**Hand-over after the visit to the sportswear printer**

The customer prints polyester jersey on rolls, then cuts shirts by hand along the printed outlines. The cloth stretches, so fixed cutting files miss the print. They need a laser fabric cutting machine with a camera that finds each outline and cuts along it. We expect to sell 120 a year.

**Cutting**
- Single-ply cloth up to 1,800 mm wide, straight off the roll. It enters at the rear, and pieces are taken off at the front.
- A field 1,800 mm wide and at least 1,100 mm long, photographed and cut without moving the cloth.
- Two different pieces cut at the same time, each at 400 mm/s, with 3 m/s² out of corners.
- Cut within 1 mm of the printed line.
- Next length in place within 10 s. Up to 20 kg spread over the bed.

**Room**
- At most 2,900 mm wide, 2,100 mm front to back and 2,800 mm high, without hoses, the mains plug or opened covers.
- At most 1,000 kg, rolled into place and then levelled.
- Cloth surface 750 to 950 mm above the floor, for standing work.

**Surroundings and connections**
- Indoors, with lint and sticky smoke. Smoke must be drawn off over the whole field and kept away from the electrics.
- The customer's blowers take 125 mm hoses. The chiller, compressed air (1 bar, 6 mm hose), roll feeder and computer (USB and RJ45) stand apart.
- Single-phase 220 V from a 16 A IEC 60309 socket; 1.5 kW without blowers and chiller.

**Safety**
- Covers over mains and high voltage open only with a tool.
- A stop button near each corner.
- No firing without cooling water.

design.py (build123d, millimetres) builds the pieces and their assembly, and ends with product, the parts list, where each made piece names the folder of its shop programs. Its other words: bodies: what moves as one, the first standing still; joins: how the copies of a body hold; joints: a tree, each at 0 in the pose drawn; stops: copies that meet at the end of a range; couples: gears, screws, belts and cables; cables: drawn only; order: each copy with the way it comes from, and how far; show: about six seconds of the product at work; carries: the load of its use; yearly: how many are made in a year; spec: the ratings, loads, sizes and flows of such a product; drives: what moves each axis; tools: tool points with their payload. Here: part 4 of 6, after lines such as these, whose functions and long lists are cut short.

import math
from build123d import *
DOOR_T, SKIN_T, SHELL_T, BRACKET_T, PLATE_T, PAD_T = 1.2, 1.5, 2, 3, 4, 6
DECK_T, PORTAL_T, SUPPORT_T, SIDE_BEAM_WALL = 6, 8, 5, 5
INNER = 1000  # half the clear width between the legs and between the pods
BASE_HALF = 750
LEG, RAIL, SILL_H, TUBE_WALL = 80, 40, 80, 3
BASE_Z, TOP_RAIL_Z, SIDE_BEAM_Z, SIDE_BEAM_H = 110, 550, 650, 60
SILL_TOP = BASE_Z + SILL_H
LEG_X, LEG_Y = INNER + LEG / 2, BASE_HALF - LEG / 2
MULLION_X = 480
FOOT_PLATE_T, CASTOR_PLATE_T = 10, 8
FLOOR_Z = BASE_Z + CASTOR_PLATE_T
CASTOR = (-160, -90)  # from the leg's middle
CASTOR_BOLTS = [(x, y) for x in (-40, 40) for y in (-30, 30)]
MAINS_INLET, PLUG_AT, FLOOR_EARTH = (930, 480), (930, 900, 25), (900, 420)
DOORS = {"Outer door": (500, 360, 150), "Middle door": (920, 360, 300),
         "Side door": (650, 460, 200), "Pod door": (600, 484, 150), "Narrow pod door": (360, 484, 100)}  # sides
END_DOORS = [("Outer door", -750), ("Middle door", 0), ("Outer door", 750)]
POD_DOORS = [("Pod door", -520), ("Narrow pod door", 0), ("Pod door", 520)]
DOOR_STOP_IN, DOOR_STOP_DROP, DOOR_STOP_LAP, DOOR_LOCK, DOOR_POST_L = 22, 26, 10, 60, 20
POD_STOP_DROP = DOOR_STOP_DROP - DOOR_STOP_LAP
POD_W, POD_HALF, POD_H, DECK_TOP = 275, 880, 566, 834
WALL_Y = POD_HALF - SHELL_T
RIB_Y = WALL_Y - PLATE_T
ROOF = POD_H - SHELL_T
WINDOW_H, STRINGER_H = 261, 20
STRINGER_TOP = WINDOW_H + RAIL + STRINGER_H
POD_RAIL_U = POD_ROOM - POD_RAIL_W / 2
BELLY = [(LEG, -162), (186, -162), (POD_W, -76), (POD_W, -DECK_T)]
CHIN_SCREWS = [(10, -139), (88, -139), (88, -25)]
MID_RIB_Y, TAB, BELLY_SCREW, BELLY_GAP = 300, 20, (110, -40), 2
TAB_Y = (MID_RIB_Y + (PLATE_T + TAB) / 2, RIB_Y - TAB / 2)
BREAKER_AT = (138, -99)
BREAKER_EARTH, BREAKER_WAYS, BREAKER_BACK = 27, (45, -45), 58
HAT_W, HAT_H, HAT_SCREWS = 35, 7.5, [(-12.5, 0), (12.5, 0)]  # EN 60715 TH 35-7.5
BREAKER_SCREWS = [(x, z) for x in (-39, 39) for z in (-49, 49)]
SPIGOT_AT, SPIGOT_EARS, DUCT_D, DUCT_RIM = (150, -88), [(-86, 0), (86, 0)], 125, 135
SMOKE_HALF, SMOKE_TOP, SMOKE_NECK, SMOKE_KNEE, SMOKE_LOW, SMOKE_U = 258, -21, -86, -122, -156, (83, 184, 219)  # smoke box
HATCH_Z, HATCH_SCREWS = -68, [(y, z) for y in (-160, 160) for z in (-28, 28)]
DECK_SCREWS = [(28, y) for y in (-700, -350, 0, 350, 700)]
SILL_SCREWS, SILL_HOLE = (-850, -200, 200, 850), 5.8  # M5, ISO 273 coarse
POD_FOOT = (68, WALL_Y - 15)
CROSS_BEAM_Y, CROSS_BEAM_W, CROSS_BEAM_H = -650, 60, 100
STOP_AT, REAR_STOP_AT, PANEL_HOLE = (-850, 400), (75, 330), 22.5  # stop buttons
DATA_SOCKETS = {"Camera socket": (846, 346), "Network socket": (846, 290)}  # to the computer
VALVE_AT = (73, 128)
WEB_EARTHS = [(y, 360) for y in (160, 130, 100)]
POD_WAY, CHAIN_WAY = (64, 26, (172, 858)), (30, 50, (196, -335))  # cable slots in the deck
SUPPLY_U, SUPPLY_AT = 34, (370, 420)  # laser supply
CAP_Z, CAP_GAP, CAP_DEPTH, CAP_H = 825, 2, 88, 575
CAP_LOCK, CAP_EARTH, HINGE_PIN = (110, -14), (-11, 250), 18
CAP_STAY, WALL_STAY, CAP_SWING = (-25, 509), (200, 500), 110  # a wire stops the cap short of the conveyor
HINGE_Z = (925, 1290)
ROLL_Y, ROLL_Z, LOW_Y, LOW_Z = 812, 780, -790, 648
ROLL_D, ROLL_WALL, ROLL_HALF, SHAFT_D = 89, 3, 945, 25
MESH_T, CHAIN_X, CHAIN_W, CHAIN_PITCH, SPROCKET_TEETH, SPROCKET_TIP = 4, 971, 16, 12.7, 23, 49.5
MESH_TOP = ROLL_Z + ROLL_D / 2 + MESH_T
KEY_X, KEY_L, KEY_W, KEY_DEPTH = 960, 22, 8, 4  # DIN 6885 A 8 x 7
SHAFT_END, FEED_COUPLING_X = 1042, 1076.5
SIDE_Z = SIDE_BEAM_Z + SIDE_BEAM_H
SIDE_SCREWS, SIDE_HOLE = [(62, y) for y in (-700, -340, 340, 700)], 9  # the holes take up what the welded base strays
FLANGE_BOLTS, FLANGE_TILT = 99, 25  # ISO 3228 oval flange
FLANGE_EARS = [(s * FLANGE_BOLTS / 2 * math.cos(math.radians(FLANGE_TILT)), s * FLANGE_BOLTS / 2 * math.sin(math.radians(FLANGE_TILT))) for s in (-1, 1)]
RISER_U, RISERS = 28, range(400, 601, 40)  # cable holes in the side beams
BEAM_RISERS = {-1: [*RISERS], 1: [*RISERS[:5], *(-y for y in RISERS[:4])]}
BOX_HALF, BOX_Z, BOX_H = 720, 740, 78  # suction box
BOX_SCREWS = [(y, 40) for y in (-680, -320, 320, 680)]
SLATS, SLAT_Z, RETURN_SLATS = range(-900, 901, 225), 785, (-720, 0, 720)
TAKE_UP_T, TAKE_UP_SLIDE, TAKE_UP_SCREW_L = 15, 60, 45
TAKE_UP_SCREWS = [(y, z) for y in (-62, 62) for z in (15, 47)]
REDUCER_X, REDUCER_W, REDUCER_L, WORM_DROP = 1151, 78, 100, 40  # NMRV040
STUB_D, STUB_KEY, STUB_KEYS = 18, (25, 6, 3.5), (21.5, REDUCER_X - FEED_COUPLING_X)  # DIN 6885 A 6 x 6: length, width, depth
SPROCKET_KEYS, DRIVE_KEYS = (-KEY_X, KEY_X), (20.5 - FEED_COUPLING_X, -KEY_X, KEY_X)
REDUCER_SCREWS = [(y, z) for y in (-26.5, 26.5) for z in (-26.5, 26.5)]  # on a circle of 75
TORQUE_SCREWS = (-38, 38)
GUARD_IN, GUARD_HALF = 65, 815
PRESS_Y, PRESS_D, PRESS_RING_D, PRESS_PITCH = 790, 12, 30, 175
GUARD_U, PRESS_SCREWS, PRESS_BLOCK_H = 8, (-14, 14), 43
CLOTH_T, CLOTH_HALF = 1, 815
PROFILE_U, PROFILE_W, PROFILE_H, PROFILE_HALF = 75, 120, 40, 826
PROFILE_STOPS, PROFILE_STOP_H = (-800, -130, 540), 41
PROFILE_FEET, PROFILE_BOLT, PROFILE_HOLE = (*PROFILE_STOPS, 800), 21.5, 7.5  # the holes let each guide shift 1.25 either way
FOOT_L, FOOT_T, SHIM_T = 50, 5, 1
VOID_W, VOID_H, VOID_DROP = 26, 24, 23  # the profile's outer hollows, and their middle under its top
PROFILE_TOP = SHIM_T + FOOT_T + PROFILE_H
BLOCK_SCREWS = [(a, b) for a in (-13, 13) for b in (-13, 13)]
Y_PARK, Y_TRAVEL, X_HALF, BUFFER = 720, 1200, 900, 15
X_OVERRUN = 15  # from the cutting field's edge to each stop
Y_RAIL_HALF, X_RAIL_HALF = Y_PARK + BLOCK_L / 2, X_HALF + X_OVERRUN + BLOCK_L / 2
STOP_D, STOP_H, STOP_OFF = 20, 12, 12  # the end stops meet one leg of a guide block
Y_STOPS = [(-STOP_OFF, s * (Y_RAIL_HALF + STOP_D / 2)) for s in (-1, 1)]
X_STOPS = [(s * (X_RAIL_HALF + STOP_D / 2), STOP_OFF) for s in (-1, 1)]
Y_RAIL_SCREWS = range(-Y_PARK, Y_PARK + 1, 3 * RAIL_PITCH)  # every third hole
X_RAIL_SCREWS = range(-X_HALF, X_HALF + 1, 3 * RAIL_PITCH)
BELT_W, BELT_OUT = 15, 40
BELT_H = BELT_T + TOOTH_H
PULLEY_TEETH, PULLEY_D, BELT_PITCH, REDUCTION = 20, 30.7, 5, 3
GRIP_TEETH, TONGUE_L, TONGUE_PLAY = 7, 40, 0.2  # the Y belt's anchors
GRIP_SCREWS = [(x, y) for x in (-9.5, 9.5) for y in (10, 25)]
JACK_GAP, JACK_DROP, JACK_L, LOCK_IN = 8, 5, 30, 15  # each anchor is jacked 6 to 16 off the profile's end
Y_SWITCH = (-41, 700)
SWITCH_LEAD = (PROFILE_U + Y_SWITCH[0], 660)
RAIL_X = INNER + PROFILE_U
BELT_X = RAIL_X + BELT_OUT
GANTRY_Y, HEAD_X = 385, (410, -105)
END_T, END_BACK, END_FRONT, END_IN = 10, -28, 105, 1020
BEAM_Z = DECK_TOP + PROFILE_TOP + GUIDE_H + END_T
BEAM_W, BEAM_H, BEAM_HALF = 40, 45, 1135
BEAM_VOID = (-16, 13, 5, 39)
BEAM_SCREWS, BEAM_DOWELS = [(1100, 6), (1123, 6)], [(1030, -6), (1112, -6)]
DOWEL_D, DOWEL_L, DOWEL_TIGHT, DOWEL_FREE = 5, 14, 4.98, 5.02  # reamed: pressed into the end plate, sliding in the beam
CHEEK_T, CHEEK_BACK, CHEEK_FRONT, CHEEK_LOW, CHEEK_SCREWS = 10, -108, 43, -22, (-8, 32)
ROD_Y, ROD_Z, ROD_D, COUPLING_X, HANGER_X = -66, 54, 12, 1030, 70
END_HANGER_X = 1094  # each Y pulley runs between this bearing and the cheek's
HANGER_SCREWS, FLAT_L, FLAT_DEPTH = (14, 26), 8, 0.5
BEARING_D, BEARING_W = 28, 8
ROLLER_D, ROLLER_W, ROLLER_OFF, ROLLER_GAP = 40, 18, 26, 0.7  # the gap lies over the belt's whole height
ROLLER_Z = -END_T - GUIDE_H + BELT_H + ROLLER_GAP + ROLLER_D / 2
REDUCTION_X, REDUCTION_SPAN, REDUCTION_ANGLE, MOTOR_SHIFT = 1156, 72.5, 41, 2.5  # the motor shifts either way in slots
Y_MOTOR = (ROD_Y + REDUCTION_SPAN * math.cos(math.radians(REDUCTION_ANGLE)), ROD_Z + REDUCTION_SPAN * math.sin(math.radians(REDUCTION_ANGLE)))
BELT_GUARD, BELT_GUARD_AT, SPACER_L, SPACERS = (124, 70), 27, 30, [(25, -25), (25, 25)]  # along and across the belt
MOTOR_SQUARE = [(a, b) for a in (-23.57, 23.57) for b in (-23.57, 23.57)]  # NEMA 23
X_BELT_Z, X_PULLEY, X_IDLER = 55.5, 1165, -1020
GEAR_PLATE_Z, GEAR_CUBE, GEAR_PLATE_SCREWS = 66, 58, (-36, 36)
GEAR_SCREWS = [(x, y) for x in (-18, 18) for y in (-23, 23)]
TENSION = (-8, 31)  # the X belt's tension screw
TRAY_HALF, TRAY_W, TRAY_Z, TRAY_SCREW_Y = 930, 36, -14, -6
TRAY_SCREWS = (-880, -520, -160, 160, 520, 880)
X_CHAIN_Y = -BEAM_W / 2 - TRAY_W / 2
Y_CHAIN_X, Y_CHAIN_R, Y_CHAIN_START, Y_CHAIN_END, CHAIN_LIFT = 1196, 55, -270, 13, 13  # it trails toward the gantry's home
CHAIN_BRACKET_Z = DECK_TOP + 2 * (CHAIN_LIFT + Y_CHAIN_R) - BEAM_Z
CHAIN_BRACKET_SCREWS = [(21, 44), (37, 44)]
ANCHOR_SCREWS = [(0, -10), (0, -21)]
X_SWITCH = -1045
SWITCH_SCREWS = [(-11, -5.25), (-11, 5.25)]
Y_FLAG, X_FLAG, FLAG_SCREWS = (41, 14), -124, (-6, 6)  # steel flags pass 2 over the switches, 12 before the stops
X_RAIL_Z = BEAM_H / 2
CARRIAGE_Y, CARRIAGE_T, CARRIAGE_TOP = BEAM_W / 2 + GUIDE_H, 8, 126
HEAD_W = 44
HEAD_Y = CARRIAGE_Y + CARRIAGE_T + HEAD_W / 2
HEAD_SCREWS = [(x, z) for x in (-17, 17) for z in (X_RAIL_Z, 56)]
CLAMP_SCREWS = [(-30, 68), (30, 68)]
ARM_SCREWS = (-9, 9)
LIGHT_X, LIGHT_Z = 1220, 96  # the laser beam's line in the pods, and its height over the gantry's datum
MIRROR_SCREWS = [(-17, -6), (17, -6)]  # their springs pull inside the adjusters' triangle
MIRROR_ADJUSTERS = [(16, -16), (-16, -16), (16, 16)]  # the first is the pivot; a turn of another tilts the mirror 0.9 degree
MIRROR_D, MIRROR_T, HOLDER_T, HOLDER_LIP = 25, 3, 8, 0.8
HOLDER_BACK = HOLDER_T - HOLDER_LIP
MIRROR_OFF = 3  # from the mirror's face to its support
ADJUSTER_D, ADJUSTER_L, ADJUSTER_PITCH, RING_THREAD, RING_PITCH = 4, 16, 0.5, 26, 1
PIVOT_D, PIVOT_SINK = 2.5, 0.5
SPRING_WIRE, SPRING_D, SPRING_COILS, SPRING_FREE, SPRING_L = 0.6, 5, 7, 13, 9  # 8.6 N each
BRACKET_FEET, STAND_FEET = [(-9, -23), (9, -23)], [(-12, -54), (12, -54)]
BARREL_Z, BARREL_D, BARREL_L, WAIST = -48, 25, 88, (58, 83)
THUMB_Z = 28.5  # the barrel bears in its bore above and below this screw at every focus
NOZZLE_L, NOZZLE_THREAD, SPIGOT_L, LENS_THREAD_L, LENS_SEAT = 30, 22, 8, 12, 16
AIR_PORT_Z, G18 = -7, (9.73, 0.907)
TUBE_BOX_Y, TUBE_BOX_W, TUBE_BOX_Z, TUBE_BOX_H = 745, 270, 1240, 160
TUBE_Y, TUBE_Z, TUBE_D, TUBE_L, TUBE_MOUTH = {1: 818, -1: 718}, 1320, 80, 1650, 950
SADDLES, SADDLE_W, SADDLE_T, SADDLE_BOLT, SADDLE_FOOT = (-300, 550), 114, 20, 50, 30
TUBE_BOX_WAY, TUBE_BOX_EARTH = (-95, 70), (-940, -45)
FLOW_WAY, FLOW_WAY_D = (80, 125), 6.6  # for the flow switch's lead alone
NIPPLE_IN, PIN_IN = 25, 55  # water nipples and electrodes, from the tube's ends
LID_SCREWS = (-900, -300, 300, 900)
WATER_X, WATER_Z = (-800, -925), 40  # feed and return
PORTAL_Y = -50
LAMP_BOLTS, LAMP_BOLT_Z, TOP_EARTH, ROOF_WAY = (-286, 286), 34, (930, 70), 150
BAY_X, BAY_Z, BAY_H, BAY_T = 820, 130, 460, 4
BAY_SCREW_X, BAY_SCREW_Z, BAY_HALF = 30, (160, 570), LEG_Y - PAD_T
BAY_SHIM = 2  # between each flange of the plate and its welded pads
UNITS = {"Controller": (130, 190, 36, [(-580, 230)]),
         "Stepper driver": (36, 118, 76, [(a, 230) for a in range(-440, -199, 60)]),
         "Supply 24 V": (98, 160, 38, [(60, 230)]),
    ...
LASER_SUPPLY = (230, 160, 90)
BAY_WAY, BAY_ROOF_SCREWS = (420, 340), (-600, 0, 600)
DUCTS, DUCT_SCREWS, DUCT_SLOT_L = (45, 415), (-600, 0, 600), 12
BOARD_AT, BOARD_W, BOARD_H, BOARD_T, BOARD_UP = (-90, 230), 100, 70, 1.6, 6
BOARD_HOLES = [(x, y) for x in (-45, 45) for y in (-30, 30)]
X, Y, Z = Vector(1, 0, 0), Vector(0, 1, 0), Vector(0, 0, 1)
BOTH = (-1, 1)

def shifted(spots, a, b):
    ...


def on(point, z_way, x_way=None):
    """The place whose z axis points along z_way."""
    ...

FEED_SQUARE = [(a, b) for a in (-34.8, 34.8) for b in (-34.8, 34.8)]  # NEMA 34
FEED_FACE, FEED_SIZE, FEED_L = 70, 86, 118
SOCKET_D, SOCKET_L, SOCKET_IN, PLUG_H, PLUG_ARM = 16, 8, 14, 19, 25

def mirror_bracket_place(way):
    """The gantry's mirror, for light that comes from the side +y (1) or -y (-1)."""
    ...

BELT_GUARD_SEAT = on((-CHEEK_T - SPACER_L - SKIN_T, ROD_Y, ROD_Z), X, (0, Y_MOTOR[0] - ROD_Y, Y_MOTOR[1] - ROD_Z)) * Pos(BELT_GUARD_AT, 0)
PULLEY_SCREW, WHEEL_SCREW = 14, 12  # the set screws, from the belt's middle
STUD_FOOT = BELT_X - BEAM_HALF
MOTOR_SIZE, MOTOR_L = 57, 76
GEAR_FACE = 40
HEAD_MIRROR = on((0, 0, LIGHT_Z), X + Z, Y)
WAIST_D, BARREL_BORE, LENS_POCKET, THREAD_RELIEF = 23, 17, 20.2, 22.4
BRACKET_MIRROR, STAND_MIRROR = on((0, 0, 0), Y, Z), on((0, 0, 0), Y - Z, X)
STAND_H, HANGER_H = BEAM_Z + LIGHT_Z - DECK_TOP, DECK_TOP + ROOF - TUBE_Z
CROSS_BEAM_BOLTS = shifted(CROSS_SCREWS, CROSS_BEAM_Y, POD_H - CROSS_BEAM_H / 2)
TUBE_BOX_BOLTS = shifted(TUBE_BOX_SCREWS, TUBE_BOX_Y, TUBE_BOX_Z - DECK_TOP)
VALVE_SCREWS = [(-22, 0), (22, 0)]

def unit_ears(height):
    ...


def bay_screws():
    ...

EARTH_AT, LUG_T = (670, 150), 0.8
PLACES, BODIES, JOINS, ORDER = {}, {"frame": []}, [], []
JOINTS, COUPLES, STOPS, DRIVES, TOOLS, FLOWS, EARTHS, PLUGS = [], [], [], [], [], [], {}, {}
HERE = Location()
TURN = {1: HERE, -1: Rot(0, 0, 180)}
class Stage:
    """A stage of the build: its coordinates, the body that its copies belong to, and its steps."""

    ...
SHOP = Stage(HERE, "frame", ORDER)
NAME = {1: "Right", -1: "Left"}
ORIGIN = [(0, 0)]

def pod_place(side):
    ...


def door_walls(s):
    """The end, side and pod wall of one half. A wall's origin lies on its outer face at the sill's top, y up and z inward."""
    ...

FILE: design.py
def stop_spots(doors):
    """Where the magnets and where the lock screws of a row of doors lie in its wall."""
    drop = POD_STOP_DROP if doors is POD_DOORS else DOOR_STOP_DROP
    magnets = [(at, DOORS[name][1] - drop) for name, at in doors]
    return magnets, [] if doors is END_DOORS else shifted(magnets, DOOR_LOCK, 0)


def weld_stops(weldment, member, place, doors):
    wall, (magnets, locks) = Stage(place, "frame", weldment.steps), stop_spots(doors)
    wall.step([wall.copy("Door stop", Pos(x, y, DOOR_STOP_IN), weld=member) for x, y in (*magnets, *locks)], -Y, 20, [-60 * Z])


def weld_base():
    base, sill_z = SHOP.aside(), BASE_Z + SILL_H / 2
    legs, end_sills, side_sills, last = {}, {}, {}, []
    for s in (1, -1):
        half = base.within(TURN[s])
        legs[-s, -s] = half.put("Leg", Pos(-LEG_X, -LEG_Y, BASE_Z), -Y, weld=last)
        end_sills[-s] = half.put("End sill", Pos(0, RAIL / 2 - BASE_HALF, sill_z), -Y, weld=legs[-s, -s])
        legs[s, -s] = half.put("Leg", Pos(LEG_X, -LEG_Y, BASE_Z), X, weld=end_sills[-s])
        side_sills[s] = last = half.put("Side sill", Pos(LEG_X + RAIL / 2, 0, sill_z), X, weld=[legs[s, e] for e in BOTH if (s, e) in legs])
    plates = []
    for (s, e), leg in legs.items():
        base.put("Foot plate", Pos(s * LEG_X, e * LEG_Y, BASE_Z - FOOT_PLATE_T), -Z, weld=leg)
        flip = Pos(0, 0, BASE_Z) if s == e else Pos(0, 0, FLOOR_Z) * Rot(180, 0, 0)
        plates.append(base.put("Castor plate", Pos(s * LEG_X, e * LEG_Y) * TURN[s] * flip, -Z, weld=[leg, end_sills[e], side_sills[s]]))
    base.put("Floor", Pos(0, 0, FLOOR_Z), Z, 600, weld=[*end_sills.values(), *side_sills.values()])
    rails = []
    for s in (1, -1):
        half, pod = base.within(TURN[s]), base.within(pod_place(s))
        posts = [half.put("End mullion", Pos(k * MULLION_X, RAIL / 2 - BASE_HALF, SILL_TOP), weld=end_sills[-s]) for k in BOTH]
        rail = half.put("Top rail", Pos(0, RAIL / 2 - BASE_HALF, TOP_RAIL_Z + RAIL / 2), -Y, 200, weld=[*posts, legs[1, -s], legs[-1, -s]])
        for z, tube in zip(BAY_SCREW_Z, (end_sills[-s], rail)):
            base.put("Bay pad", on((BAY_X + BAY_SCREW_X, -s * LEG_Y, z), s * Y), s * Y, weld=tube)
        post = half.put("Side mullion", Pos(LEG_X + RAIL / 2, 0, SILL_TOP) * Rot(0, 0, 90), weld=side_sills[s])
        beam = half.put(f"{NAME[s]} side beam", Pos(LEG_X, 0, SIDE_BEAM_Z + SIDE_BEAM_H / 2), weld=[post, legs[s, 1], legs[s, -1]])
        weld_stops(base, rail, *door_walls(s)["end"])
        weld_stops(base, beam, *door_walls(s)["side"])
        rails.append(rail)
        for end_rib, e in (("Front rib", -s), ("Rear rib", s)):
            ribs = pod.put("Middle rib", Pos(0, e * MID_RIB_Y), X, weld=beam), pod.put(end_rib, Pos(0, e * (RIB_Y + PLATE_T / 2)), e * Y, weld=beam)
            for rib, y in zip(ribs, TAB_Y):
                pod.put("Belly tab", Pos(BELLY_SCREW[0], e * y, BELLY[0][1] + SKIN_T), -Z, weld=rib)
                pod.put("Belly tab", on((POD_W - SKIN_T, e * y, BELLY_SCREW[1]), -X), X, weld=rib)
    base.step([base.copy("Return slat", Pos(x, 0, TOP_RAIL_Z + RAIL), weld=rails) for x in RETURN_SLATS], Z, 160)
    SHOP.mount("base", base)
    SHOP.earth("base", on((*FLOOR_EARTH, FLOOR_Z + SHELL_T), Z, -Y), SHELL_T)
    for s, e in legs:
        foot = SHOP.aside(Pos(s * LEG_X, e * LEG_Y))
        foot.unit({"Levelling foot": None, "Foot pad": None})
        foot.nuts(16, "z", BASE_Z - FOOT_PLATE_T, ORIGIN, -1)
        foot.steps[-1].update({"from": [0, 0, 1], "travel": 70})
        SHOP.mount(f"foot {len(PLACES['Foot pad'])}", foot, -Z, 60)
        castor = SHOP.within(Pos(s * (LEG_X + CASTOR[0]), e * (LEG_Y + CASTOR[1]), BASE_Z) * TURN[s])
        castor.step([castor.copy("Castor"), castor.copy("Castor wheel", on((-30, 0, -67), Y))], -Z)
        for k in BOTH:
            castor.screws("Hexagon bolt", 8, 16, "z", -5, [(x, y) for x, y in CASTOR_BOLTS if k * y > 0], -1, [k * 30 * Y, -100 * Z], locked=True)


BAY = on((BAY_X, 0, BAY_Z), X, Y)


def fit_bay():
    SHOP.put("Cable gland", on((*MAINS_INLET, FLOOR_Z), -Z), -Z, 20)
    SHOP.put("Bulkhead nut", Pos(*MAINS_INLET, FLOOR_Z + SHELL_T), Z, 20)
    bay = SHOP.aside(BAY)
    plate = bay.put("Mounting plate")
    posts = shifted(BOARD_HOLES, *BOARD_AT)
    bay.step([bay.copy("Standoff", Pos(a, b, -BAY_T), press=plate) for a, b in posts], -Z, 15)
    bay.put("Interlock board", Pos(*BOARD_AT, BOARD_UP))
    bay.screws("Cap screw", 3, 6, "z", BOARD_UP + BOARD_T, posts)
    bay.step([bay.copy(unit, Pos(*place)) for unit, sizes in UNITS.items() for place in sizes[3]])
    bay.step([bay.copy("Wire duct", Pos(0, b)) for b in DUCTS])
    bay.screws("Button screw", 4, 6, "z", 2, [*bay_screws(), *((a, b) for a in DUCT_SCREWS for b in DUCTS)])
    bay.put("Bay grommet", Pos(*BAY_WAY), press=plate)
    bay.earth("bay", Pos(*EARTH_AT))
    SHOP.mount("electrical bay", bay, Z, 800)
    bolts = [(BAY_X + BAY_SCREW_X, z) for z in BAY_SCREW_Z]
    for e in BOTH:
        SHOP.step([SHOP.copy("Bay shim", on((x, e * BAY_HALF, z), -e * Y)) for x, z in bolts], -X)
        SHOP.screws("Hexagon bolt", 6, 16, "y", e * (BAY_HALF - BAY_SHIM - BAY_T), bolts, -e, locked=True)
    SHOP.put("Bay roof", HERE, Z, 150)
    SHOP.screws("Button screw", 5, 8, "x", INNER - SKIN_T, [(y, SIDE_BEAM_Z + SIDE_BEAM_H / 2) for y in BAY_ROOF_SCREWS], -1, locked=True)
    for s in BOTH:
        pod = SHOP.within(pod_place(s))
        for piece, e in (("Breaker chin" if s > 0 else "Plain chin", -s), ("Rear chin", s)):
            pod.put(piece, Pos(0, e * (WALL_Y + SHELL_T / 2)), e * Y)
            pod.screws("Button screw", 4, 8, "y", e * POD_HALF, CHIN_SCREWS, e, locked=True)
    at = pod_place(1) * Pos(BREAKER_AT[0], -RIB_Y, BREAKER_AT[1])
    breaker = SHOP.aside(at)
    bracket = breaker.put("Breaker bracket")
    back = BREAKER_BACK + SHELL_T
    breaker.earth("breaker", on((0, back, BREAKER_EARTH), Y, -X), SHELL_T)
    breaker.step([breaker.copy("Lamp grommet", on((0, back, z), Y), press=bracket) for z in BREAKER_WAYS], Y, 20)
    rail = breaker.put("Hat rail", Pos(0, BREAKER_BACK), -Y)
    breaker.screws("Button screw", 4, 8, "y", BREAKER_BACK - 1, HAT_SCREWS, -1)
    breaker.nuts(4, "y", back, HAT_SCREWS)
    breaker.step([breaker.copy("Breaker", snap=rail), breaker.copy("Breaker toggle")], -Y)
    breaker.put("Breaker cover", HERE, -Y)
    SHOP.mount("breaker", breaker, Y, 30, [200 * Z])
    SHOP.within(at).screws("Button screw", 4, 16, "y", -PLATE_T - SHELL_T, BREAKER_SCREWS, -1)
    SHOP.within(at).nuts(4, "y", SKIN_T + SHELL_T, BREAKER_SCREWS, then=[80 * Y])


def key_sprockets(shaft):
    wheels = []
    for s in (1, -1):
        end = shaft.within(TURN[s])
        end.put("Key", Pos(KEY_X, 0, SHAFT_D / 2 - KEY_DEPTH))
        wheels.append(end.put("Sprocket", Pos(CHAIN_X, 0), X, 230))
        end.screws("Set screw", 6, 8, "z", SHAFT_D / 2 + 11, [(CHAIN_X - 13, 0)])
    return wheels


def roller(shaft_piece, y, body):
    group = SHOP.aside(Pos(0, y, ROLL_Z), body)
    shaft = group.put(shaft_piece)
    discs = [group.put("Roller disc", on((s * (ROLL_HALF - 4), 0, 0), s * X), s * X, 240, weld=shaft) for s in BOTH]
    group.put("Roller", HERE, X, 2000, weld=discs)
    return group, key_sprockets(group)


def fit_conveyor_side(bed, s, rollers):
    """Returns the side, and the seats of its two bearing rings."""
    side = bed.aside(pod_place(s))
    wall = side.put("Conveyor side", Pos(0, 0, SIDE_Z - DECK_TOP))
    side.step([side.copy("Clinch nut", on((*spot, -DECK_T - PLATE_T), -Z), press=wall) for spot in DECK_SCREWS], -Z, 10, [100 * X])
    side.put("Sprocket guard", Pos(-GUARD_IN / 2, 0) * TURN[s], -X, weld=wall)
    floor = side.put("Smoke box floor", HERE, X, weld=wall)
    box = side.put("Smoke box", HERE, X, 230, weld=[wall, floor])
    for piece, e in (("Smoke box end", -s), ("Smoke box outlet", s)):
        side.put(piece, Pos(0, e * (SMOKE_HALF + SKIN_T / 2)), e * Y, 20, then=[100 * X], weld=[wall, floor, box])
    hatch = side.within(Pos(SMOKE_U[2], 0, HATCH_Z))
    hatch.put("Smoke box hatch", HERE, X)
    hatch.step([hatch.copy("Tapping screw", on((SKIN_T, y, z), X)) for y, z in HATCH_SCREWS], X, 12)
    rings = []
    for e, body in rollers.items():
        seat = side.within(Pos(PLATE_T, e * ROLL_Y, ROLL_Z - DECK_TOP))
        rings.append(seat.within(Rot(-90 * e, 0, 0), body))
        seat.step([seat.copy("Flange bearing", Rot(FLANGE_TILT, 0, 0)), rings[-1].copy("Flange bearing ring")], X)
        seat.screws("Cap screw", 10, 30, "x", 13, FLANGE_EARS)
        seat.nuts(10, "x", -PLATE_T, FLANGE_EARS, -1, [-100 * X])
    bed.mount(f"{NAME[s].lower()} conveyor side", side, s * X, 120)
    return wall, rings


def fit_conveyor():
    low = SHOP.aside(Pos(0, LOW_Y, LOW_Z), "take-up shaft")
    low.put("Take-up shaft")
    low_wheels = key_sprockets(low)
    for s in BOTH:
        end = low.within(TURN[s] * Pos(INNER, 0), "frame")
        end.unit({"Take-up bearing": None, "Take-up bearing ring": low.body}, HERE, X)
        end.within(body=low.body).screws("Set screw", 6, 5, "z", SHAFT_D / 2 + 5, [(-20, 0)])
        end.put("Take-up frame", Pos((s - 1) * TAKE_UP_T / 2, 0) * TURN[s], X)
        end.screws("Set screw", 6, TAKE_UP_SCREW_L, "z", 27 + TAKE_UP_SCREW_L, [(-TAKE_UP_T / 2, 0)])
    SHOP.mount("take-up", low, Z, 300)
    for s in BOTH:
        SHOP.screws("Cap screw", 5, 20, "x", s * (INNER - TAKE_UP_T), shifted(TAKE_UP_SCREWS, LOW_Y, LOW_Z), -s)

    box = SHOP.aside()
    tray = box.put("Suction box", Pos(0, 0, BOX_Z))
    ends = [box.put("Suction box end", TURN[s] * Pos(INNER, 0, BOX_Z), s * X, weld=tray) for s in BOTH]
    slats = box.step([box.copy("Bed slat", Pos(x, 0, SLAT_Z), weld=tray) for x in SLATS])
    for s, end, slat in zip(BOTH, ends, (slats[0], slats[-1])):
        box.put("Chain runner", TURN[s] * Pos(0, 0, BOX_Z + BOX_H), weld=[end, slat])
    front, front_wheels = roller("Drive shaft", -ROLL_Y, "drive roller")
    rear, rear_wheels = roller("Rear shaft", ROLL_Y, "rear roller")

    bed, walls = SHOP.aside(), {}
    bed.mount("suction box", box)
    for s in BOTH:
        side = bed.within(TURN[s] * Pos(INNER, 0))
        walls[s], rings = fit_conveyor_side(bed, s, {-s: front.body, s: rear.body})
        side.screws("Cap screw", 6, 12, "x", PLATE_T, shifted(BOX_SCREWS, 0, BOX_Z), locked=True)
        if s < 0:
            bed.mount("drive roller", front, X, 200)
            bed.mount("rear roller", rear, X, 80)
        for inner in rings:
            inner.screws("Set screw", 6, 5, "z", SHAFT_D / 2 + 5, [(32, 0)])

    at = Pos(-REDUCER_X, -ROLL_Y, ROLL_Z)
    drive = SHOP.aside(at)
    motor = drive.within(on((0, FEED_FACE, -WORM_DROP), -Y, -X))
    _, wheel, worm = drive.step([drive.copy("Worm reducer"), drive.copy("Worm wheel", body=front.body), motor.copy("Worm", body="feed rotor")])
    by = motor.unit({"Feed motor": None, "Feed rotor": "feed rotor"}, HERE, -Z)
    motor.screws("Cap screw", 6, 16, "z", -7, FEED_SQUARE, -1)
    plug_motor(motor, "feed rotor", FEED_SIZE, FEED_L, -Z)
    drive.put("Reducer bracket", HERE, X)
    drive.screws("Cap screw", 6, 16, "x", REDUCER_W / 2 + PLATE_T, REDUCER_SCREWS, locked=True)
    link = bed.within(Pos(-FEED_COUPLING_X, -ROLL_Y, ROLL_Z) * TURN[-1], front.body)
    bed.put("Key", Pos(DRIVE_KEYS[0], -ROLL_Y, ROLL_Z + SHAFT_D / 2 - KEY_DEPTH), body=front.body)
    coupling = link.step([link.copy("Feed coupling", clamp="Drive shaft-1"), link.copy("Oldham disc"), link.copy("Stub hub")], X)[2]
    stub = link.aside()
    stub.put("Feed stub", clamp=coupling)
    stub.step([stub.copy("Stub key", Pos(x, 0, STUB_D / 2 - STUB_KEY[2])) for x in STUB_KEYS])
    link.mount("feed stub", stub, X)
    bed.mount("feed drive", drive, -X, 160)
    SHOP.mount("conveyor", bed, Z, 200)
    SHOP.screws("Cap screw", 5, 12, "z", SIDE_Z + PLATE_T, [(s * (INNER + u), y) for u, y in SIDE_SCREWS for s in BOTH], locked=True, spread=True)
    feet = [(-INNER - SIDE_SCREWS[0][0], y - ROLL_Y) for y in TORQUE_SCREWS]
    SHOP.screws("Cap screw", 5, 16, "z", SIDE_Z + 2 * PLATE_T, feet, then=[120 * Z], locked=True, spread=True)
    for s, wall in walls.items():
        SHOP.step([SHOP.copy("Riser sleeve", Pos(s * (INNER + RISER_U), y, SIDE_Z + PLATE_T), press=wall) for y in BEAM_RISERS[s]], Z, 75, [s * 300 * X])
        spigot = SHOP.within(pod_place(s) * on((SPIGOT_AT[0], s * POD_HALF, SPIGOT_AT[1]), s * Y))
        spigot.put("Smoke pipe", HERE, Z, POD_HALF - SMOKE_HALF + 20)
        spigot.put("Duct spigot")
        spigot.screws("Button screw", 4, 8, "z", 2, SPIGOT_EARS)
    _, *chains = SHOP.lace([SHOP.copy("Mesh belt", Pos(0, 0, ROLL_Z)), *(SHOP.copy("Edge chain", Pos(s * CHAIN_X, 0, ROLL_Z)) for s in (1, -1))])
    # each take-up is jacked down with a key from above, and locked from the front
    SHOP.screws("Set screw", 6, TAKE_UP_SCREW_L, "y", LOW_Y - TAKE_UP_SLIDE / 2 - TAKE_UP_SCREW_L, [(s * (INNER - TAKE_UP_T / 2), LOW_Z) for s in BOTH], -1)

    front.joint("feed", "hinge", "frame", front.body, (0, 0, 0), X)
    rear.joint("rear roller", "hinge", "frame", rear.body, (0, 0, 0), X)
    low.joint("take-up shaft", "hinge", "frame", low.body, (0, 0, 0), X)
    motor.joint("feed rotor", "hinge", "frame", "feed rotor", (0, 0, 0), Z)
    COUPLES.extend([{"follows": "rear roller", "drive": "feed", "between": [rear_wheels[0], front_wheels[0]], "belt": chains[0]},
                    {"follows": "take-up shaft", "drive": "feed", "between": [low_wheels[1], front_wheels[1]], "belt": chains[1]},
                    {"follows": "feed rotor", "drive": "feed", "ratio": 15, "between": [worm, wheel], "unit": True}])
    # 4 N m at 460 rpm, 15:1, 60% through the worm: 36 N m, and 150 mm/s on the mesh
    DRIVES.append({"joint": "feed", "by": by, "rated": 36, "peak": 70, "speed": 185})


def fit_deck(s):
    """Returns for each gantry its guide block and the stop at its home end."""
    pod = SHOP.within(pod_place(s))
    plate = pod.put(f"{NAME[s]} deck")
    pod.screws("Button screw", 6, 16, "z", 0, DECK_SCREWS, locked=True)
    pod.step([pod.copy(piece, Pos(u, way * y), press=plate) for piece, (u, y), way in (("Pod grommet", POD_WAY[2], s), ("Chain grommet", CHAIN_WAY[2], 1))])
    pod.put("Switch grommet", Pos(*SWITCH_LEAD), press=plate)
    pod.put("Chain guard", Pos(0, 0, SHELL_T / 2) * Rot(90 - 90 * s, 0, 0))
    pod.step([pod.copy("Shim pack", Pos(PROFILE_U, s * y)) for y in PROFILE_FEET])
    pod.step([pod.copy("Profile foot", Pos(PROFILE_U, s * y, SHIM_T)) for y in PROFILE_FEET])
    pod.put(f"{NAME[s]} Y profile", Pos(PROFILE_U, 0, PROFILE_TOP - PROFILE_H / 2))
    top = pod.within(Pos(PROFILE_U, 0, PROFILE_TOP))
    top.screws("Button screw", 5, 55, "z", 0, [(k * PROFILE_BOLT, s * y) for y in PROFILE_FEET for k in BOTH], spread=True)
    pod.step([pod.copy("Profile stop", Pos(GUARD_U, s * y, SHELL_T)) for y in PROFILE_STOPS])
    pod.screws("Cap screw", 4, 50, "z", SHELL_T + PROFILE_STOP_H, [(GUARD_U, s * y) for y in PROFILE_STOPS], spread=True)
    top.put("Y rail", Rot(0, 0, 90))
    top.screws("Cap screw", 4, 16, "z", 7.2, [(0, y) for y in Y_RAIL_SCREWS])
    ends = {}
    for n, e in ((1, -s), (2, s)):
        slide = top.put("Y block", Pos(0, e * GANTRY_Y) * Rot(0, 0, 90), e * Y, 400, f"gantry {n}")
        ends[n] = slide, top.put("End stop", Pos(*Y_STOPS[e > 0]))
    top.screws("Button screw", 6, 20, "z", STOP_H, Y_STOPS)
    switch = top.within(Pos(*Y_SWITCH) * Rot(0, 0, 90))
    switch.put("Home switch")
    switch.screws("Cap screw", 3, 16, "z", 10, SWITCH_SCREWS)
    stand = SHOP.aside(Pos(s * LIGHT_X, TUBE_Y[s], DECK_TOP + STAND_H))
    stand.put("Mirror stand")
    fit_mirror(stand, STAND_MIRROR)
    SHOP.mount(f"{NAME[s].lower()} lower mirror", stand)
    SHOP.within(stand.at).screws("Button screw", 5, 12, "z", SUPPORT_T - STAND_H, STAND_FEET)
    return ends


def fit_y_belt(s):
    """The belt is threaded through both gantries, clamped in its anchors and jacked tight. In service the front jack is reached behind the cap."""
    top = SHOP.within(pod_place(s) * Pos(PROFILE_U + BELT_OUT, 0, PROFILE_TOP))
    ends = [top.within(TURN[e] * Pos(0, PROFILE_HALF + JACK_GAP)) for e in BOTH]
    for end in ends:
        end.put("Y belt anchor", HERE, Y, TONGUE_L)
    top.lace([top.copy("Y belt")])
    for end in ends:
        end.put("Y belt clamp", Pos(0, 0, BELT_H))
        end.screws("Cap screw", 3, 16, "z", BELT_H + BRACKET_T, GRIP_SCREWS)
        end.screws("Set screw", 5, JACK_L, "y", JACK_L - JACK_GAP, [(0, -JACK_DROP)])
    top.screws("Set screw", 5, 8, "x", VOID_W / 2 - TONGUE_PLAY + 8, [(e * (PROFILE_HALF - LOCK_IN), -PROFILE_H / 2) for e in BOTH])


def fit_mirror(stage, seat):
    """Two springs draw the holder onto its adjusters, which are locked once the beam is aligned. The tilt has no joint"""
    mount, holder = stage.within(seat), stage.aside(seat)
    plate = holder.put("Mirror holder")
    holder.put("Mirror", travel=20)
    holder.put("Mirror ring", Pos(0, 0, MIRROR_T), travel=20)
    holder.step([holder.copy("Mirror nut", Pos(x, y, HOLDER_BACK)) for x, y in MIRROR_ADJUSTERS], Z, 10)
    heads = [Pos(x, y, ADJUSTER_L - MIRROR_OFF - sink) for (x, y), sink in zip(MIRROR_ADJUSTERS, (PIVOT_SINK, 0, 0))]
    holder.step([holder.copy("Mirror screw", place) for place in heads], Z, ADJUSTER_L)
    mount.mount(plate.lower(), holder, Z, 20)
    mount.step([mount.copy("Mirror spring", Pos(x, y, HOLDER_BACK)) for x, y in MIRROR_SCREWS], Z, 20)
    mount.screws("Cap screw", 3, 25, "z", HOLDER_BACK + SPRING_L, MIRROR_SCREWS)  # with threadlocker


def fit_press_bar():
    SHOP.put("Cloth", Pos(0, -ROLL_Y, ROLL_Z), Z, 500, rests="Mesh belt-1")
    SHOP.step([SHOP.copy("Press bar block", pod_place(s) * Pos(0, s * PRESS_Y, SHELL_T)) for s in BOTH])
    SHOP.screws("Cap screw", 4, 50, "z", DECK_TOP + SHELL_T + PRESS_BLOCK_H, [(s * (INNER + GUARD_U), PRESS_Y + y) for s in BOTH for y in PRESS_SCREWS])
    bar = SHOP.aside(Pos(0, PRESS_Y, MESH_TOP + CLOTH_T + PRESS_RING_D / 2), "press bar")
    rod = bar.put("Press bar")
    for k in range(-5, 6):
        bar.put("Press ring", on((k * PRESS_PITCH - 25, 0, 0), X), X, INNER + 30 - k * PRESS_PITCH, press=rod)
    SHOP.mount("press bar", bar)
    bar.joint("press bar", "turn-slide", "frame", bar.body, (0, 0, 0), Z, about=[1, 0, 0], range=[0, PRESS_BLOCK_H], lifts_off=True)


def fit_bearing(stage, place, housing, shaft_body):
    """The outer ring is pressed in. Returns the inner one, a push fit on its h6 shaft that takes retaining compound."""
    seat = stage.within(place)
    return seat.step([seat.copy("Bearing outer ring", press=housing), seat.copy("Bearing inner ring", body=shaft_body)], Z, 15)[1]


def fit_pulley(stage, piece, place, shaft_d, screw_at, way):
    hub = stage.within(place)
    pulley = hub.put(piece, HERE, way, 80)
    hub.screws("Set screw", 4, 6, "x", shaft_d / 2 + 5.5, [(0, screw_at)])
    return pulley


def fit_motor(seat, rotor_body):
    parts = seat.step([seat.copy("Axis motor"), seat.copy("Axis rotor", body=rotor_body), seat.copy("Encoder", on((0, 0, -MOTOR_L), -Z))], -Z, 40)
    plug_motor(seat, rotor_body, MOTOR_SIZE, MOTOR_L, Y)
    seat.joint(rotor_body, "hinge", seat.body, rotor_body, (0, 0, 0), Z)
    return parts[:2]


def plug_motor(seat, name, size, length, lead):
    plug = on((size / 2, 0, SOCKET_IN - length), X, lead)
    seat.put("Motor plug", plug, X, 15)
    PLUGS[name] = tuple(seat.within(plug).point(PLUG_ARM, 0, PLUG_H))


def fit_hanger(stage, x, shaft_body, way):
    """Returns its bearing's inner ring."""
    group = stage.aside(Pos(x, 0))
    hanger = group.put("Shaft hanger")
    inner = fit_bearing(group, on((-2, ROD_Y, ROD_Z), X), hanger, shaft_body)
    stage.mount(hanger.lower(), group, way)
    stage.screws("Cap screw", 4, 12, "y", -BEAM_W / 2 - 8, [(x, z) for z in HANGER_SCREWS], -1)
    return inner


def gantry_place(n):
    return TURN[3 - 2 * n] * Pos(0, -GANTRY_Y, BEAM_Z)

def fit_gantry(n, decks):
    """Gantry 1 is the front one; gantry 2 is the same, turned half round. Their fixing screws and set screws take threadlocker."""
    w, body, head_body = 3 - 2 * n, f"gantry {n}", f"head {n}"
    g = SHOP.within(gantry_place(n), body)
    shaft = g.within(Pos(0, ROD_Y, ROD_Z), f"y{n} shaft")
    for s in BOTH:
        end = g.aside()
        plate = end.put("Long end plate" if s < 0 else "Short end plate", Pos(s * RAIL_X, 0))
        end.step([end.copy("Dowel", Pos(s * x, y, BEAM_VOID[2] - DOWEL_L), press=plate) for x, y in BEAM_DOWELS], Z, DOWEL_L)
        end.put("Buffer", on((s * RAIL_X, END_FRONT, -END_T / 2), Y), Y)
        if s < 0:
            flag = end.within(Pos(Y_FLAG[0] - RAIL_X, Y_FLAG[1]) * Rot(0, 0, 90))
            flag.put("Home flag", Pos(0, 0, -END_T - PLATE_T), -Z)
            flag.screws("Cap screw", 4, 10, "z", -4.5, [(x, 0) for x in FLAG_SCREWS])
        g.mount(f"end plate {n} {NAME[s * w].lower()}", end)
        g.screws("Cap screw", 4, 10, "z", -4.5, shifted(BLOCK_SCREWS, s * RAIL_X, 0))
    anchor = SHOP.within(pod_place(-w) * Pos(Y_CHAIN_X - INNER, Y_CHAIN_START))
    anchor.put("Chain anchor")
    anchor.screws("Button screw", 4, 6, "z", 2, ANCHOR_SCREWS)

    beam = g.aside()
    beam.put("Gantry beam")
    beam.put("Tension block", Pos(X_IDLER, 0), -X, 140)
    idler = beam.unit({"Idler sleeve": None, "Idler pulley": f"x{n} idler"}, Pos(X_IDLER, 0, X_BELT_Z))[1]
    beam.screws("Cap screw", 8, 40, "z", X_BELT_Z + 10, [(X_IDLER, 0)])
    face = beam.within(on((0, BEAM_W / 2, X_RAIL_Z), Y, X))
    face.put("X rail")
    face.screws("Cap screw", 4, 16, "z", 7.2, [(x, 0) for x in X_RAIL_SCREWS])
    slide = face.put("X block", Pos(HEAD_X[n - 1], 0), X, X_RAIL_HALF + 40 - HEAD_X[n - 1], head_body)
    x_stops = face.step([face.copy("End stop", Pos(*spot)) for spot in X_STOPS])
    face.screws("Button screw", 6, 20, "z", STOP_H, X_STOPS)
    face.put("Home switch", Pos(X_SWITCH, 0))
    face.screws("Cap screw", 3, 16, "z", 10, shifted(SWITCH_SCREWS, X_SWITCH, 0))
    beam.put("Chain tray", Pos(0, -BEAM_W / 2), -Y)
    beam.screws("Button screw", 4, 6, "z", -SKIN_T, [(x, TRAY_SCREW_Y) for x in TRAY_SCREWS], -1)
    bolt_anchor(beam.within(on((0, X_CHAIN_Y, TRAY_Z + SKIN_T), Z, -w * Y)), SKIN_T)
    middle = fit_hanger(beam, -w * HANGER_X, shaft.body, Z)
    g.mount(f"beam {n}", beam)
    g.screws("Cap screw", 5, 16, "z", BEAM_VOID[2], [(s * x, y) for x, y in BEAM_SCREWS for s in BOTH], then=[BEAM_H * Z])

    rod = shaft.put("Cross shaft", HERE, X, 1150, glue=middle)
    for s in BOTH:
        end = shaft.within(TURN[s])
        coupling = end.put("Coupling", Pos(COUPLING_X, 0), X, clamp=rod)
        stub = end.put("Long stub shaft" if s < 0 else "Short stub shaft", Pos(COUPLING_X, 0), X, clamp=coupling)
        JOINS.append([fit_hanger(g, s * END_HANGER_X, shaft.body, s * X), stub, "glue"])
        y_pulley = fit_pulley(end, "Belt pulley", on((BELT_X, 0, 0), X, Z), ROD_D, PULLEY_SCREW, Z)
        side = g.aside(Pos(s * BEAM_HALF, 0))
        plate = side.put("Motor cheek" if s < 0 else "Gearbox cheek")
        JOINS.append([fit_bearing(side, on((s * BEARING_W, ROD_Y, ROD_Z), -s * X), plate, shaft.body), stub, "glue"])
        for k, which in zip(BOTH, ("outer", "inner")):
            name, axle = f"y{n} {NAME[s * w].lower()} {which} roller", side.within(on((s * STUD_FOOT, ROD_Y + k * ROLLER_OFF, ROLLER_Z), -s * X))
            axle.unit({"Roller stud": None, "Belt roller": name})
            axle.joint(name, "hinge", body, name, (0, 0, 0), -s * Z)
        if s < 0:
            motor, bolts = side.aside(on((0, *Y_MOTOR), -X, Z)), shifted(MOTOR_SQUARE, *Y_MOTOR)
            y_motor = fit_motor(motor, f"y{n} rotor")
            small = fit_pulley(motor.within(body=f"y{n} rotor"), "Small pulley", on((0, 0, REDUCTION_X - BEAM_HALF), -Z), 8, WHEEL_SCREW, -Z)
            side.mount(f"Y motor {n}", motor, X, 40)
            side.screws("Cap screw", 4, 20, "x", 5, bolts)
            side.nuts(4, "x", side.washers(4, "x", -CHEEK_T, bolts, -1), bolts, -1)
            side.put("Chain bracket", HERE, -X)
            side.screws("Cap screw", 4, 12, "x", -CHEEK_T - BRACKET_T, CHAIN_BRACKET_SCREWS, -1)
            bolt_anchor(side.within(on((BEAM_HALF - Y_CHAIN_X, Y_CHAIN_END, CHAIN_BRACKET_Z), -Z)), BRACKET_T)
        g.mount(f"cheek {n} {NAME[s * w].lower()}", side, s * X, 150)
        g.screws("Cap screw", 5, 20, "x", s * (BEAM_HALF + CHEEK_T), [(y, -END_T / 2) for y in CHEEK_SCREWS], s)
        loop = g.lace([g.copy("Y belt loop", Pos(s * BELT_X, ROD_Y, ROD_Z))])[0]
    g.screws("Cap screw", 5, 90, "x", -BEAM_HALF - CHEEK_T, [TENSION], -1)
    large = fit_pulley(shaft, "Large pulley", on((-REDUCTION_X, 0, 0), -X, Z), ROD_D, WHEEL_SCREW, Z)
    reduction = g.lace([g.copy("Reduction belt", Pos(-REDUCTION_X, ROD_Y, ROD_Z))])[0]
    guard = g.within(Pos(-BEAM_HALF, 0) * BELT_GUARD_SEAT)
    guard.step([guard.copy("Spacer", Pos(*spot, SKIN_T)) for spot in SPACERS], -Z, 40)
    guard.put("Belt guard", HERE, -Z, 40)
    guard.screws("Cap screw", 4, 40, "z", 0, SPACERS, -1)

    gear = g.aside(Pos(X_PULLEY, 0, GEAR_PLATE_Z + PAD_T + GEAR_CUBE / 2))
    inlet, under = on((-GEAR_FACE, 0, 0), X, Z), -GEAR_CUBE / 2 - PAD_T
    _, output, pinion = gear.step([gear.copy("Gearbox"), gear.copy("Gearbox output", body=f"x{n} pulley"), gear.copy("Gearbox input", inlet, f"x{n} rotor")])
    x_motor = fit_motor(gear.within(inlet), f"x{n} rotor")
    gear.within(inlet).screws("Cap screw", 4, 12, "z", -5, MOTOR_SQUARE, -1)
    gear.put("Gearbox plate", Pos(0, 0, under), -Z)
    gear.screws("Cap screw", 4, 12, "z", under, GEAR_SCREWS, -1)
    x_pulley = fit_pulley(gear.within(body=f"x{n} pulley"), "Belt pulley", on((0, 0, under + X_BELT_Z - GEAR_PLATE_Z), -Z, X), ROD_D, PULLEY_SCREW, Z)
    g.mount(f"X drive {n}", gear)
    g.screws("Cap screw", 5, 16, "z", GEAR_PLATE_Z + PAD_T, [(BEAM_HALF + CHEEK_T / 2, y) for y in GEAR_PLATE_SCREWS])
    x_belt = g.lace([g.copy("X belt", Pos(0, 0, X_BELT_Z))])[0]

    mirror_group = g.aside(mirror_bracket_place(w))
    mirror_group.put("Mirror bracket")
    fit_mirror(mirror_group, BRACKET_MIRROR)
    g.mount(f"gantry mirror {n}", mirror_group, Z, 20, [100 * Y])
    g.within(mirror_bracket_place(w)).screws("Cap screw", 4, 12, "z", SUPPORT_T - LIGHT_Z, BRACKET_FEET)
    jaw = fit_head(n, g.within(Pos(HEAD_X[n - 1], 0), head_body))

    home, x_range = GANTRY_Y - Y_PARK, [s * (X_HALF + X_OVERRUN) - HEAD_X[n - 1] for s in BOTH]
    g.joint(f"y{n}", "slide", "frame", body, (0, 0, 0), Y, range=[home, home + Y_TRAVEL], after={f"y{3 - n}": home})
    g.joint(f"x{n}", "slide", body, head_body, (HEAD_X[n - 1], BEAM_W / 2, X_RAIL_Z), X, range=x_range)
    shaft.joint(shaft.body, "hinge", body, shaft.body, (0, 0, 0), X)
    g.joint(f"x{n} pulley", "hinge", body, f"x{n} pulley", (X_PULLEY, 0, X_BELT_Z), Z)
    g.joint(f"x{n} idler", "hinge", body, f"x{n} idler", (X_IDLER, 0, X_BELT_Z), Z)
    turn = 360 / (PULLEY_TEETH * BELT_PITCH)
    ends = decks[w]
    # The Y pulleys roll along their fixed belts, and the jaw rides on the X belt's straight run: 100 mm a turn on either axis
    COUPLES.extend([{"follows": shaft.body, "drive": f"y{n}", "ratio": turn, "between": [y_pulley, loop]},
                    {"follows": f"y{n} rotor", "drive": shaft.body, "between": [small, large], "belt": reduction},
                    {"follows": f"x{n} pulley", "drive": f"x{n}", "ratio": -turn, "between": [x_pulley, jaw], "belt": x_belt},
                    {"follows": f"x{n} idler", "drive": f"x{n} pulley", "between": [idler, x_pulley], "belt": x_belt},
                    {"follows": f"x{n} rotor", "drive": f"x{n} pulley", "ratio": -REDUCTION, "between": [pinion, output], "unit": True}])
    STOPS.append({"joint": f"y{n}", "at": home, "between": list(ends[n])})
    STOPS.extend({"joint": f"x{n}", "at": at, "between": [slide, stop]} for at, stop in zip(x_range, x_stops))
    # 1.2 N m at 720 rpm, 3:1, on a pitch radius of 15.9: 200 N at 400 mm/s
    DRIVES.extend({"joint": f"{axis}{n}", "by": by, "rated": 200, "peak": 330, "speed": 400} for axis, by in (("y", y_motor), ("x", x_motor)))


def bolt_anchor(seat, sheet):
    seat.put("Chain anchor", HERE, Z, 30)
    seat.screws("Button screw", 4, 10, "z", 2, ANCHOR_SCREWS)
    seat.nuts(4, "z", -sheet, ANCHOR_SCREWS, -1)


def fit_head(n, head):
    w, face = 3 - 2 * n, CARRIAGE_Y + CARRIAGE_T
    carriage = head.aside(Pos(0, CARRIAGE_Y))
    carriage.put("Carriage plate")
    carriage.put("Home flag", on((X_FLAG, 0, X_RAIL_Z), -Y), -Y)
    carriage.screws("Cap screw", 4, 12, "y", CARRIAGE_T, [(X_FLAG + x, X_RAIL_Z) for x in FLAG_SCREWS])
    head.mount(f"carriage {n}", carriage, Y, 60)
    head.screws("Cap screw", 4, 10, "y", face - 4.2, shifted(BLOCK_SCREWS, 0, X_RAIL_Z), then=[30 * Y])
    head.put("Belt block")
    head.put("Belt packing", Pos(0, PULLEY_D / 2))
    jaw = head.put("Belt jaw")
    head.screws("Cap screw", 4, 45, "y", face, CLAMP_SCREWS)
    head.put("Chain arm", Pos(0, 0, CARRIAGE_TOP))
    head.screws("Cap screw", 4, 12, "z", CARRIAGE_TOP + PLATE_T, [(x, CARRIAGE_Y + CARRIAGE_T / 2) for x in ARM_SCREWS])
    bolt_anchor(head.within(on((0, X_CHAIN_Y, CARRIAGE_TOP), -Z, w * Y)), PLATE_T)

    lens = head.aside(Pos(0, HEAD_Y, BARREL_Z), f"lens {n}")
    barrel = lens.put("Lens barrel")
    lens.put("Lens", Pos(0, 0, LENS_SEAT), -Z)
    lens.put("Lens ring", Pos(0, 0, LENS_SEAT - 2.5), -Z)
    nozzle = lens.put("Nozzle", HERE, -Z)
    lens.put("Air elbow", on((BARREL_D / 2, 0, AIR_PORT_Z), X, Z), X)
    optics = head.aside(Pos(0, HEAD_Y))
    optics.put("Head block")
    fit_mirror(optics, HEAD_MIRROR)
    optics.mount(f"lens {n}", lens, -Z)
    thumb = optics.put("Thumb screw", on((0, WAIST_D / 2 + 14, THUMB_Z), Y), Y, 15)
    head.mount(f"head {n}", optics, Y)
    head.screws("Cap screw", 4, 50, "y", face + HEAD_W, HEAD_SCREWS)

    reach = [THUMB_Z - BARREL_Z - z + k * 2.5 for z, k in ((WAIST[1], 1), (WAIST[0], -1))]
    lens.joint(f"focus {n}", "slide", head.body, lens.body, (0, 0, BARREL_L), Z, range=reach, holds_by=[thumb, barrel])
    TOOLS.append({"on": nozzle, "at": lens.point(0, 0, -NOZZLE_L), "payload_kg": 0})
    # from elbow to nozzle; the hoses before them, and those of the cooling water, are listed as cables
    FLOWS.append({"of": "air", "bar": 1, "in": lens.point(BARREL_D / 2 + 16, 0, AIR_PORT_Z + 16), "out": lens.point(0, 0, 1 - NOZZLE_L), "bore": 2})
    return jaw


def fit_pod(s):
    pod = SHOP.aside(pod_place(s))
    liner = pod.put(f"{NAME[s]} pod liner")
    pod.step([pod.copy("Clinch nut", on((SHELL_T, s * y, z), X), press=liner) for y, z in CROSS_BEAM_BOLTS], X, 10)
    posts = {e: pod.put("Pod post", Pos(SHELL_T + RAIL / 2, e * (WALL_Y - RAIL / 2)), X, weld=liner) for e in BOTH}
    lintel = pod.put("Pod lintel", Pos(RAIL / 2, 0, WINDOW_H + RAIL / 2), X, weld=[*posts.values(), liner])
    stringer = pod.put("Pod stringer", Pos(RAIL / 2, 0, STRINGER_TOP - STRINGER_H / 2), X, weld=[*posts.values(), liner, lintel])
    web = pod.put("Pod web", Pos(SUPPLY_U, 0) * TURN[s], X, weld=stringer)
    walls = []
    for piece, e in (("Pod front wall", -s), ("Pod rear wall", s)):
        walls.append(pod.put(piece, Pos(0, e * (WALL_Y + SHELL_T / 2)), e * Y, weld=posts[e]))
        pod.put("Pod foot", Pos(POD_FOOT[0], e * POD_FOOT[1]), -Z, weld=[posts[e], walls[-1]])
    rails = [pod.put(piece, Pos(POD_RAIL_U, 0, z), X, weld=walls) for piece, z in (("Pod sill", RAIL / 2), ("Pod rail", ROOF - RAIL / 2))]
    weld_stops(pod, rails[1], *door_walls(s)["pod"])
    shell = pod.put(f"{NAME[s]} pod shell", HERE, X + Z, 100, weld=[liner, web, *walls, *rails])
    outside = Stage(HERE, "frame", pod.steps)
    outside.put("Cap tab", cap_place(s) * on((s * CAP_LOCK[0], CAP_LOCK[1], CAP_H - SKIN_T), -Z, -X), -Y, weld=walls[0])
    outside.step([outside.copy("Hinge pin half", hinge_place(s, z), weld=liner) for z in HINGE_Z], -s * X)
    pod.earth((s, "wall stay"), on((WALL_STAY[0], -s * POD_HALF, WALL_STAY[1]), -s * Y, Z), SHELL_T, "Stay eye")
    SHOP.mount(f"{NAME[s].lower()} pod", pod, Z, 300)

    pod = SHOP.within(pod_place(s))
    for e in BOTH:
        pod.screws("Cap screw", 5, 10, "z", TUBE_WALL, [(POD_RAIL_U, y) for y in SILL_SCREWS if e * y > 0], then=[2 * RAIL * Z, -100 * e * Y, 60 * X])
        pod.screws("Cap screw", 6, 12, "z", PAD_T, [(POD_FOOT[0], e * POD_FOOT[1])], then=[300 * Z, -150 * e * Y, 250 * X])
    for k, (y, z) in enumerate(WEB_EARTHS):
        pod.earth((s, k), on((SUPPLY_U + PLATE_T / 2, s * y, z), X, Z))
    pod.put("Roof grommet", Pos(ROOF_WAY, s * PORTAL_Y, POD_H), press=shell)
    supply = pod.within(on((SUPPLY_U + PLATE_T / 2, s * SUPPLY_AT[0], SUPPLY_AT[1]), X, Y))
    supply.put("Laser supply", travel=60, then=[-30 * Y, 200 * Z])
    supply.screws("Button screw", 4, 6, "z", 2, unit_ears(LASER_SUPPLY[1]))
    valve = pod.within(on((VALVE_AT[0], s * WALL_Y, VALVE_AT[1]), -s * Y))
    pod.step([valve.copy("Air valve")], -s * Y, 100, [130 * Z, 260 * X])
    valve.screws("Button screw", 4, 8, "z", -SHELL_T, VALVE_SCREWS, -1)
    for piece, (y, z) in {"Stop button": STOP_AT, **(DATA_SOCKETS if s > 0 else {})}.items():
        seat = pod.within(on((POD_W, s * y, z), X))
        seat.put(piece)
        pod.step([seat.copy("Stop button nut", on((0, 0, -SHELL_T), -Z))], -X, 50, [-math.copysign(100, s * y) * Y, 100 * X])
    seat = pod.within(on((REAR_STOP_AT[0], s * POD_HALF, REAR_STOP_AT[1]), s * Y))
    seat.put("Stop button")
    pod.step([seat.copy("Stop button nut", on((0, 0, -SHELL_T), -Z))], -s * Y, 120, [250 * X])
    hanger = SHOP.aside(on((s * LIGHT_X, TUBE_Y[s], TUBE_Z), -Z, s * Y))
    hanger.put("Mirror hanger")
    fit_mirror(hanger, STAND_MIRROR)
    SHOP.mount(f"{NAME[s].lower()} upper mirror", hanger, -Z, 80, [-100 * Y, s * 200 * X])
    SHOP.within(hanger.at).screws("Button screw", 5, 8, "z", -HANGER_H - SHELL_T, STAND_FEET, -1)


def fit_tubes():
    beam = SHOP.aside(Pos(0, CROSS_BEAM_Y, DECK_TOP + POD_H - CROSS_BEAM_H / 2))
    tube = beam.put("Cross beam")
    flanges = [beam.put("Cross beam end", TURN[s] * Pos(INNER, 0), s * X, weld=tube) for s in BOTH]
    SHOP.mount("cross beam", beam, Z, 120)
    box = SHOP.aside(Pos(0, TUBE_BOX_Y, TUBE_BOX_Z))
    trough = box.put("Tube box")
    ends = [box.put("Tube box end", Pos(s * (INNER - PAD_T / 2), 0), s * X, weld=trough) for s in BOTH]
    box.earth("tube box", on((*TUBE_BOX_EARTH, SKIN_T), Z, Y), SKIN_T)
    SHOP.mount("tube box", box, Z, 180)
    for s in BOTH:
        SHOP.screws("Button screw", 6, 16, "x", s * (INNER - PAD_T), shifted(CROSS_BEAM_BOLTS, 0, DECK_TOP), -s, locked=True)
        SHOP.screws("Cap screw", 6, 10, "x", s * (INNER + SHELL_T), shifted(TUBE_BOX_BOLTS, 0, DECK_TOP), s, [s * 50 * X, -150 * Z, s * 250 * X], locked=True)
    box = SHOP.within(box.at)
    for s, end, flange in zip(BOTH, ends, flanges):
        box.put("Tube box grommet", on((s * (INNER - PAD_T), *TUBE_BOX_WAY), -s * X), -s * X, 30, then=[150 * Z], press=end)
        SHOP.within(beam.at).put("Tube box grommet", on((s * (INNER + SHELL_T), 0, 0), s * X), s * X, 50, then=[-100 * Z, s * 250 * X], press=flange)
    box.put("Switch grommet", on((PAD_T - INNER, *FLOW_WAY), X), X, 30, then=[150 * Z], press=ends[0])
    for piece, x in zip(("Water union", "Flow switch"), WATER_X):  # the switch sees only water that has passed both tubes
        fitting = box.put(piece, on((x, TUBE_BOX_W / 2, WATER_Z), Y), Y)
        box.put("Bulkhead nut", on((x, TUBE_BOX_W / 2 - SKIN_T, WATER_Z), -Y), -Y, 40)
        box.put("Hose clip", on((x, TUBE_BOX_W / 2 - 18, WATER_Z), -Y), -Y, 40, clamp=fitting)
    for s in BOTH:
        line = SHOP.within(Pos(0, TUBE_Y[s], TUBE_Z) * TURN[s])
        line.step([line.copy("Tube saddle", Pos(x, 0)) for x in SADDLES], Z, 170)
        line.screws("Cap screw", 5, 16, "z", TUBE_BOX_Z - TUBE_Z, [(x, k * SADDLE_FOOT) for x in SADDLES for k in BOTH], -1)
        glass = line.aside()
        tube = glass.put("Laser tube", on((TUBE_MOUTH, 0, 0), X, Z))
        liners = [glass.put("Tube liner", on((x - SADDLE_T / 2, 0, 0), X), e * X, 430, press=tube) for x, e in zip(SADDLES, BOTH)]
        glass.step([glass.copy("Hose clip", Pos(TUBE_MOUTH - back, 0, 22), clamp=tube) for back in (NIPPLE_IN, TUBE_L - NIPPLE_IN)])
        glass.put("Anode cap", Pos(TUBE_MOUTH - TUBE_L + PIN_IN, 0, 20), press=tube)
        line.mount(f"{NAME[s].lower()} tube", glass, Z, 140)
        line.step([line.copy("Saddle cap", Pos(x, 0), clamp=liner) for x, liner in zip(SADDLES, liners)], Z, 90)
        line.screws("Cap screw", 4, 60, "z", 50, [(x, k * SADDLE_BOLT) for x in SADDLES for k in BOTH])
    box.put("Tube box lid", Pos(0, 0, TUBE_BOX_H))
    for e in BOTH:
        box.step([box.copy("Tapping screw", on((x, e * (TUBE_BOX_W / 2 + SKIN_T), TUBE_BOX_H - 13), e * Y)) for x in LID_SCREWS], e * Y, 12)
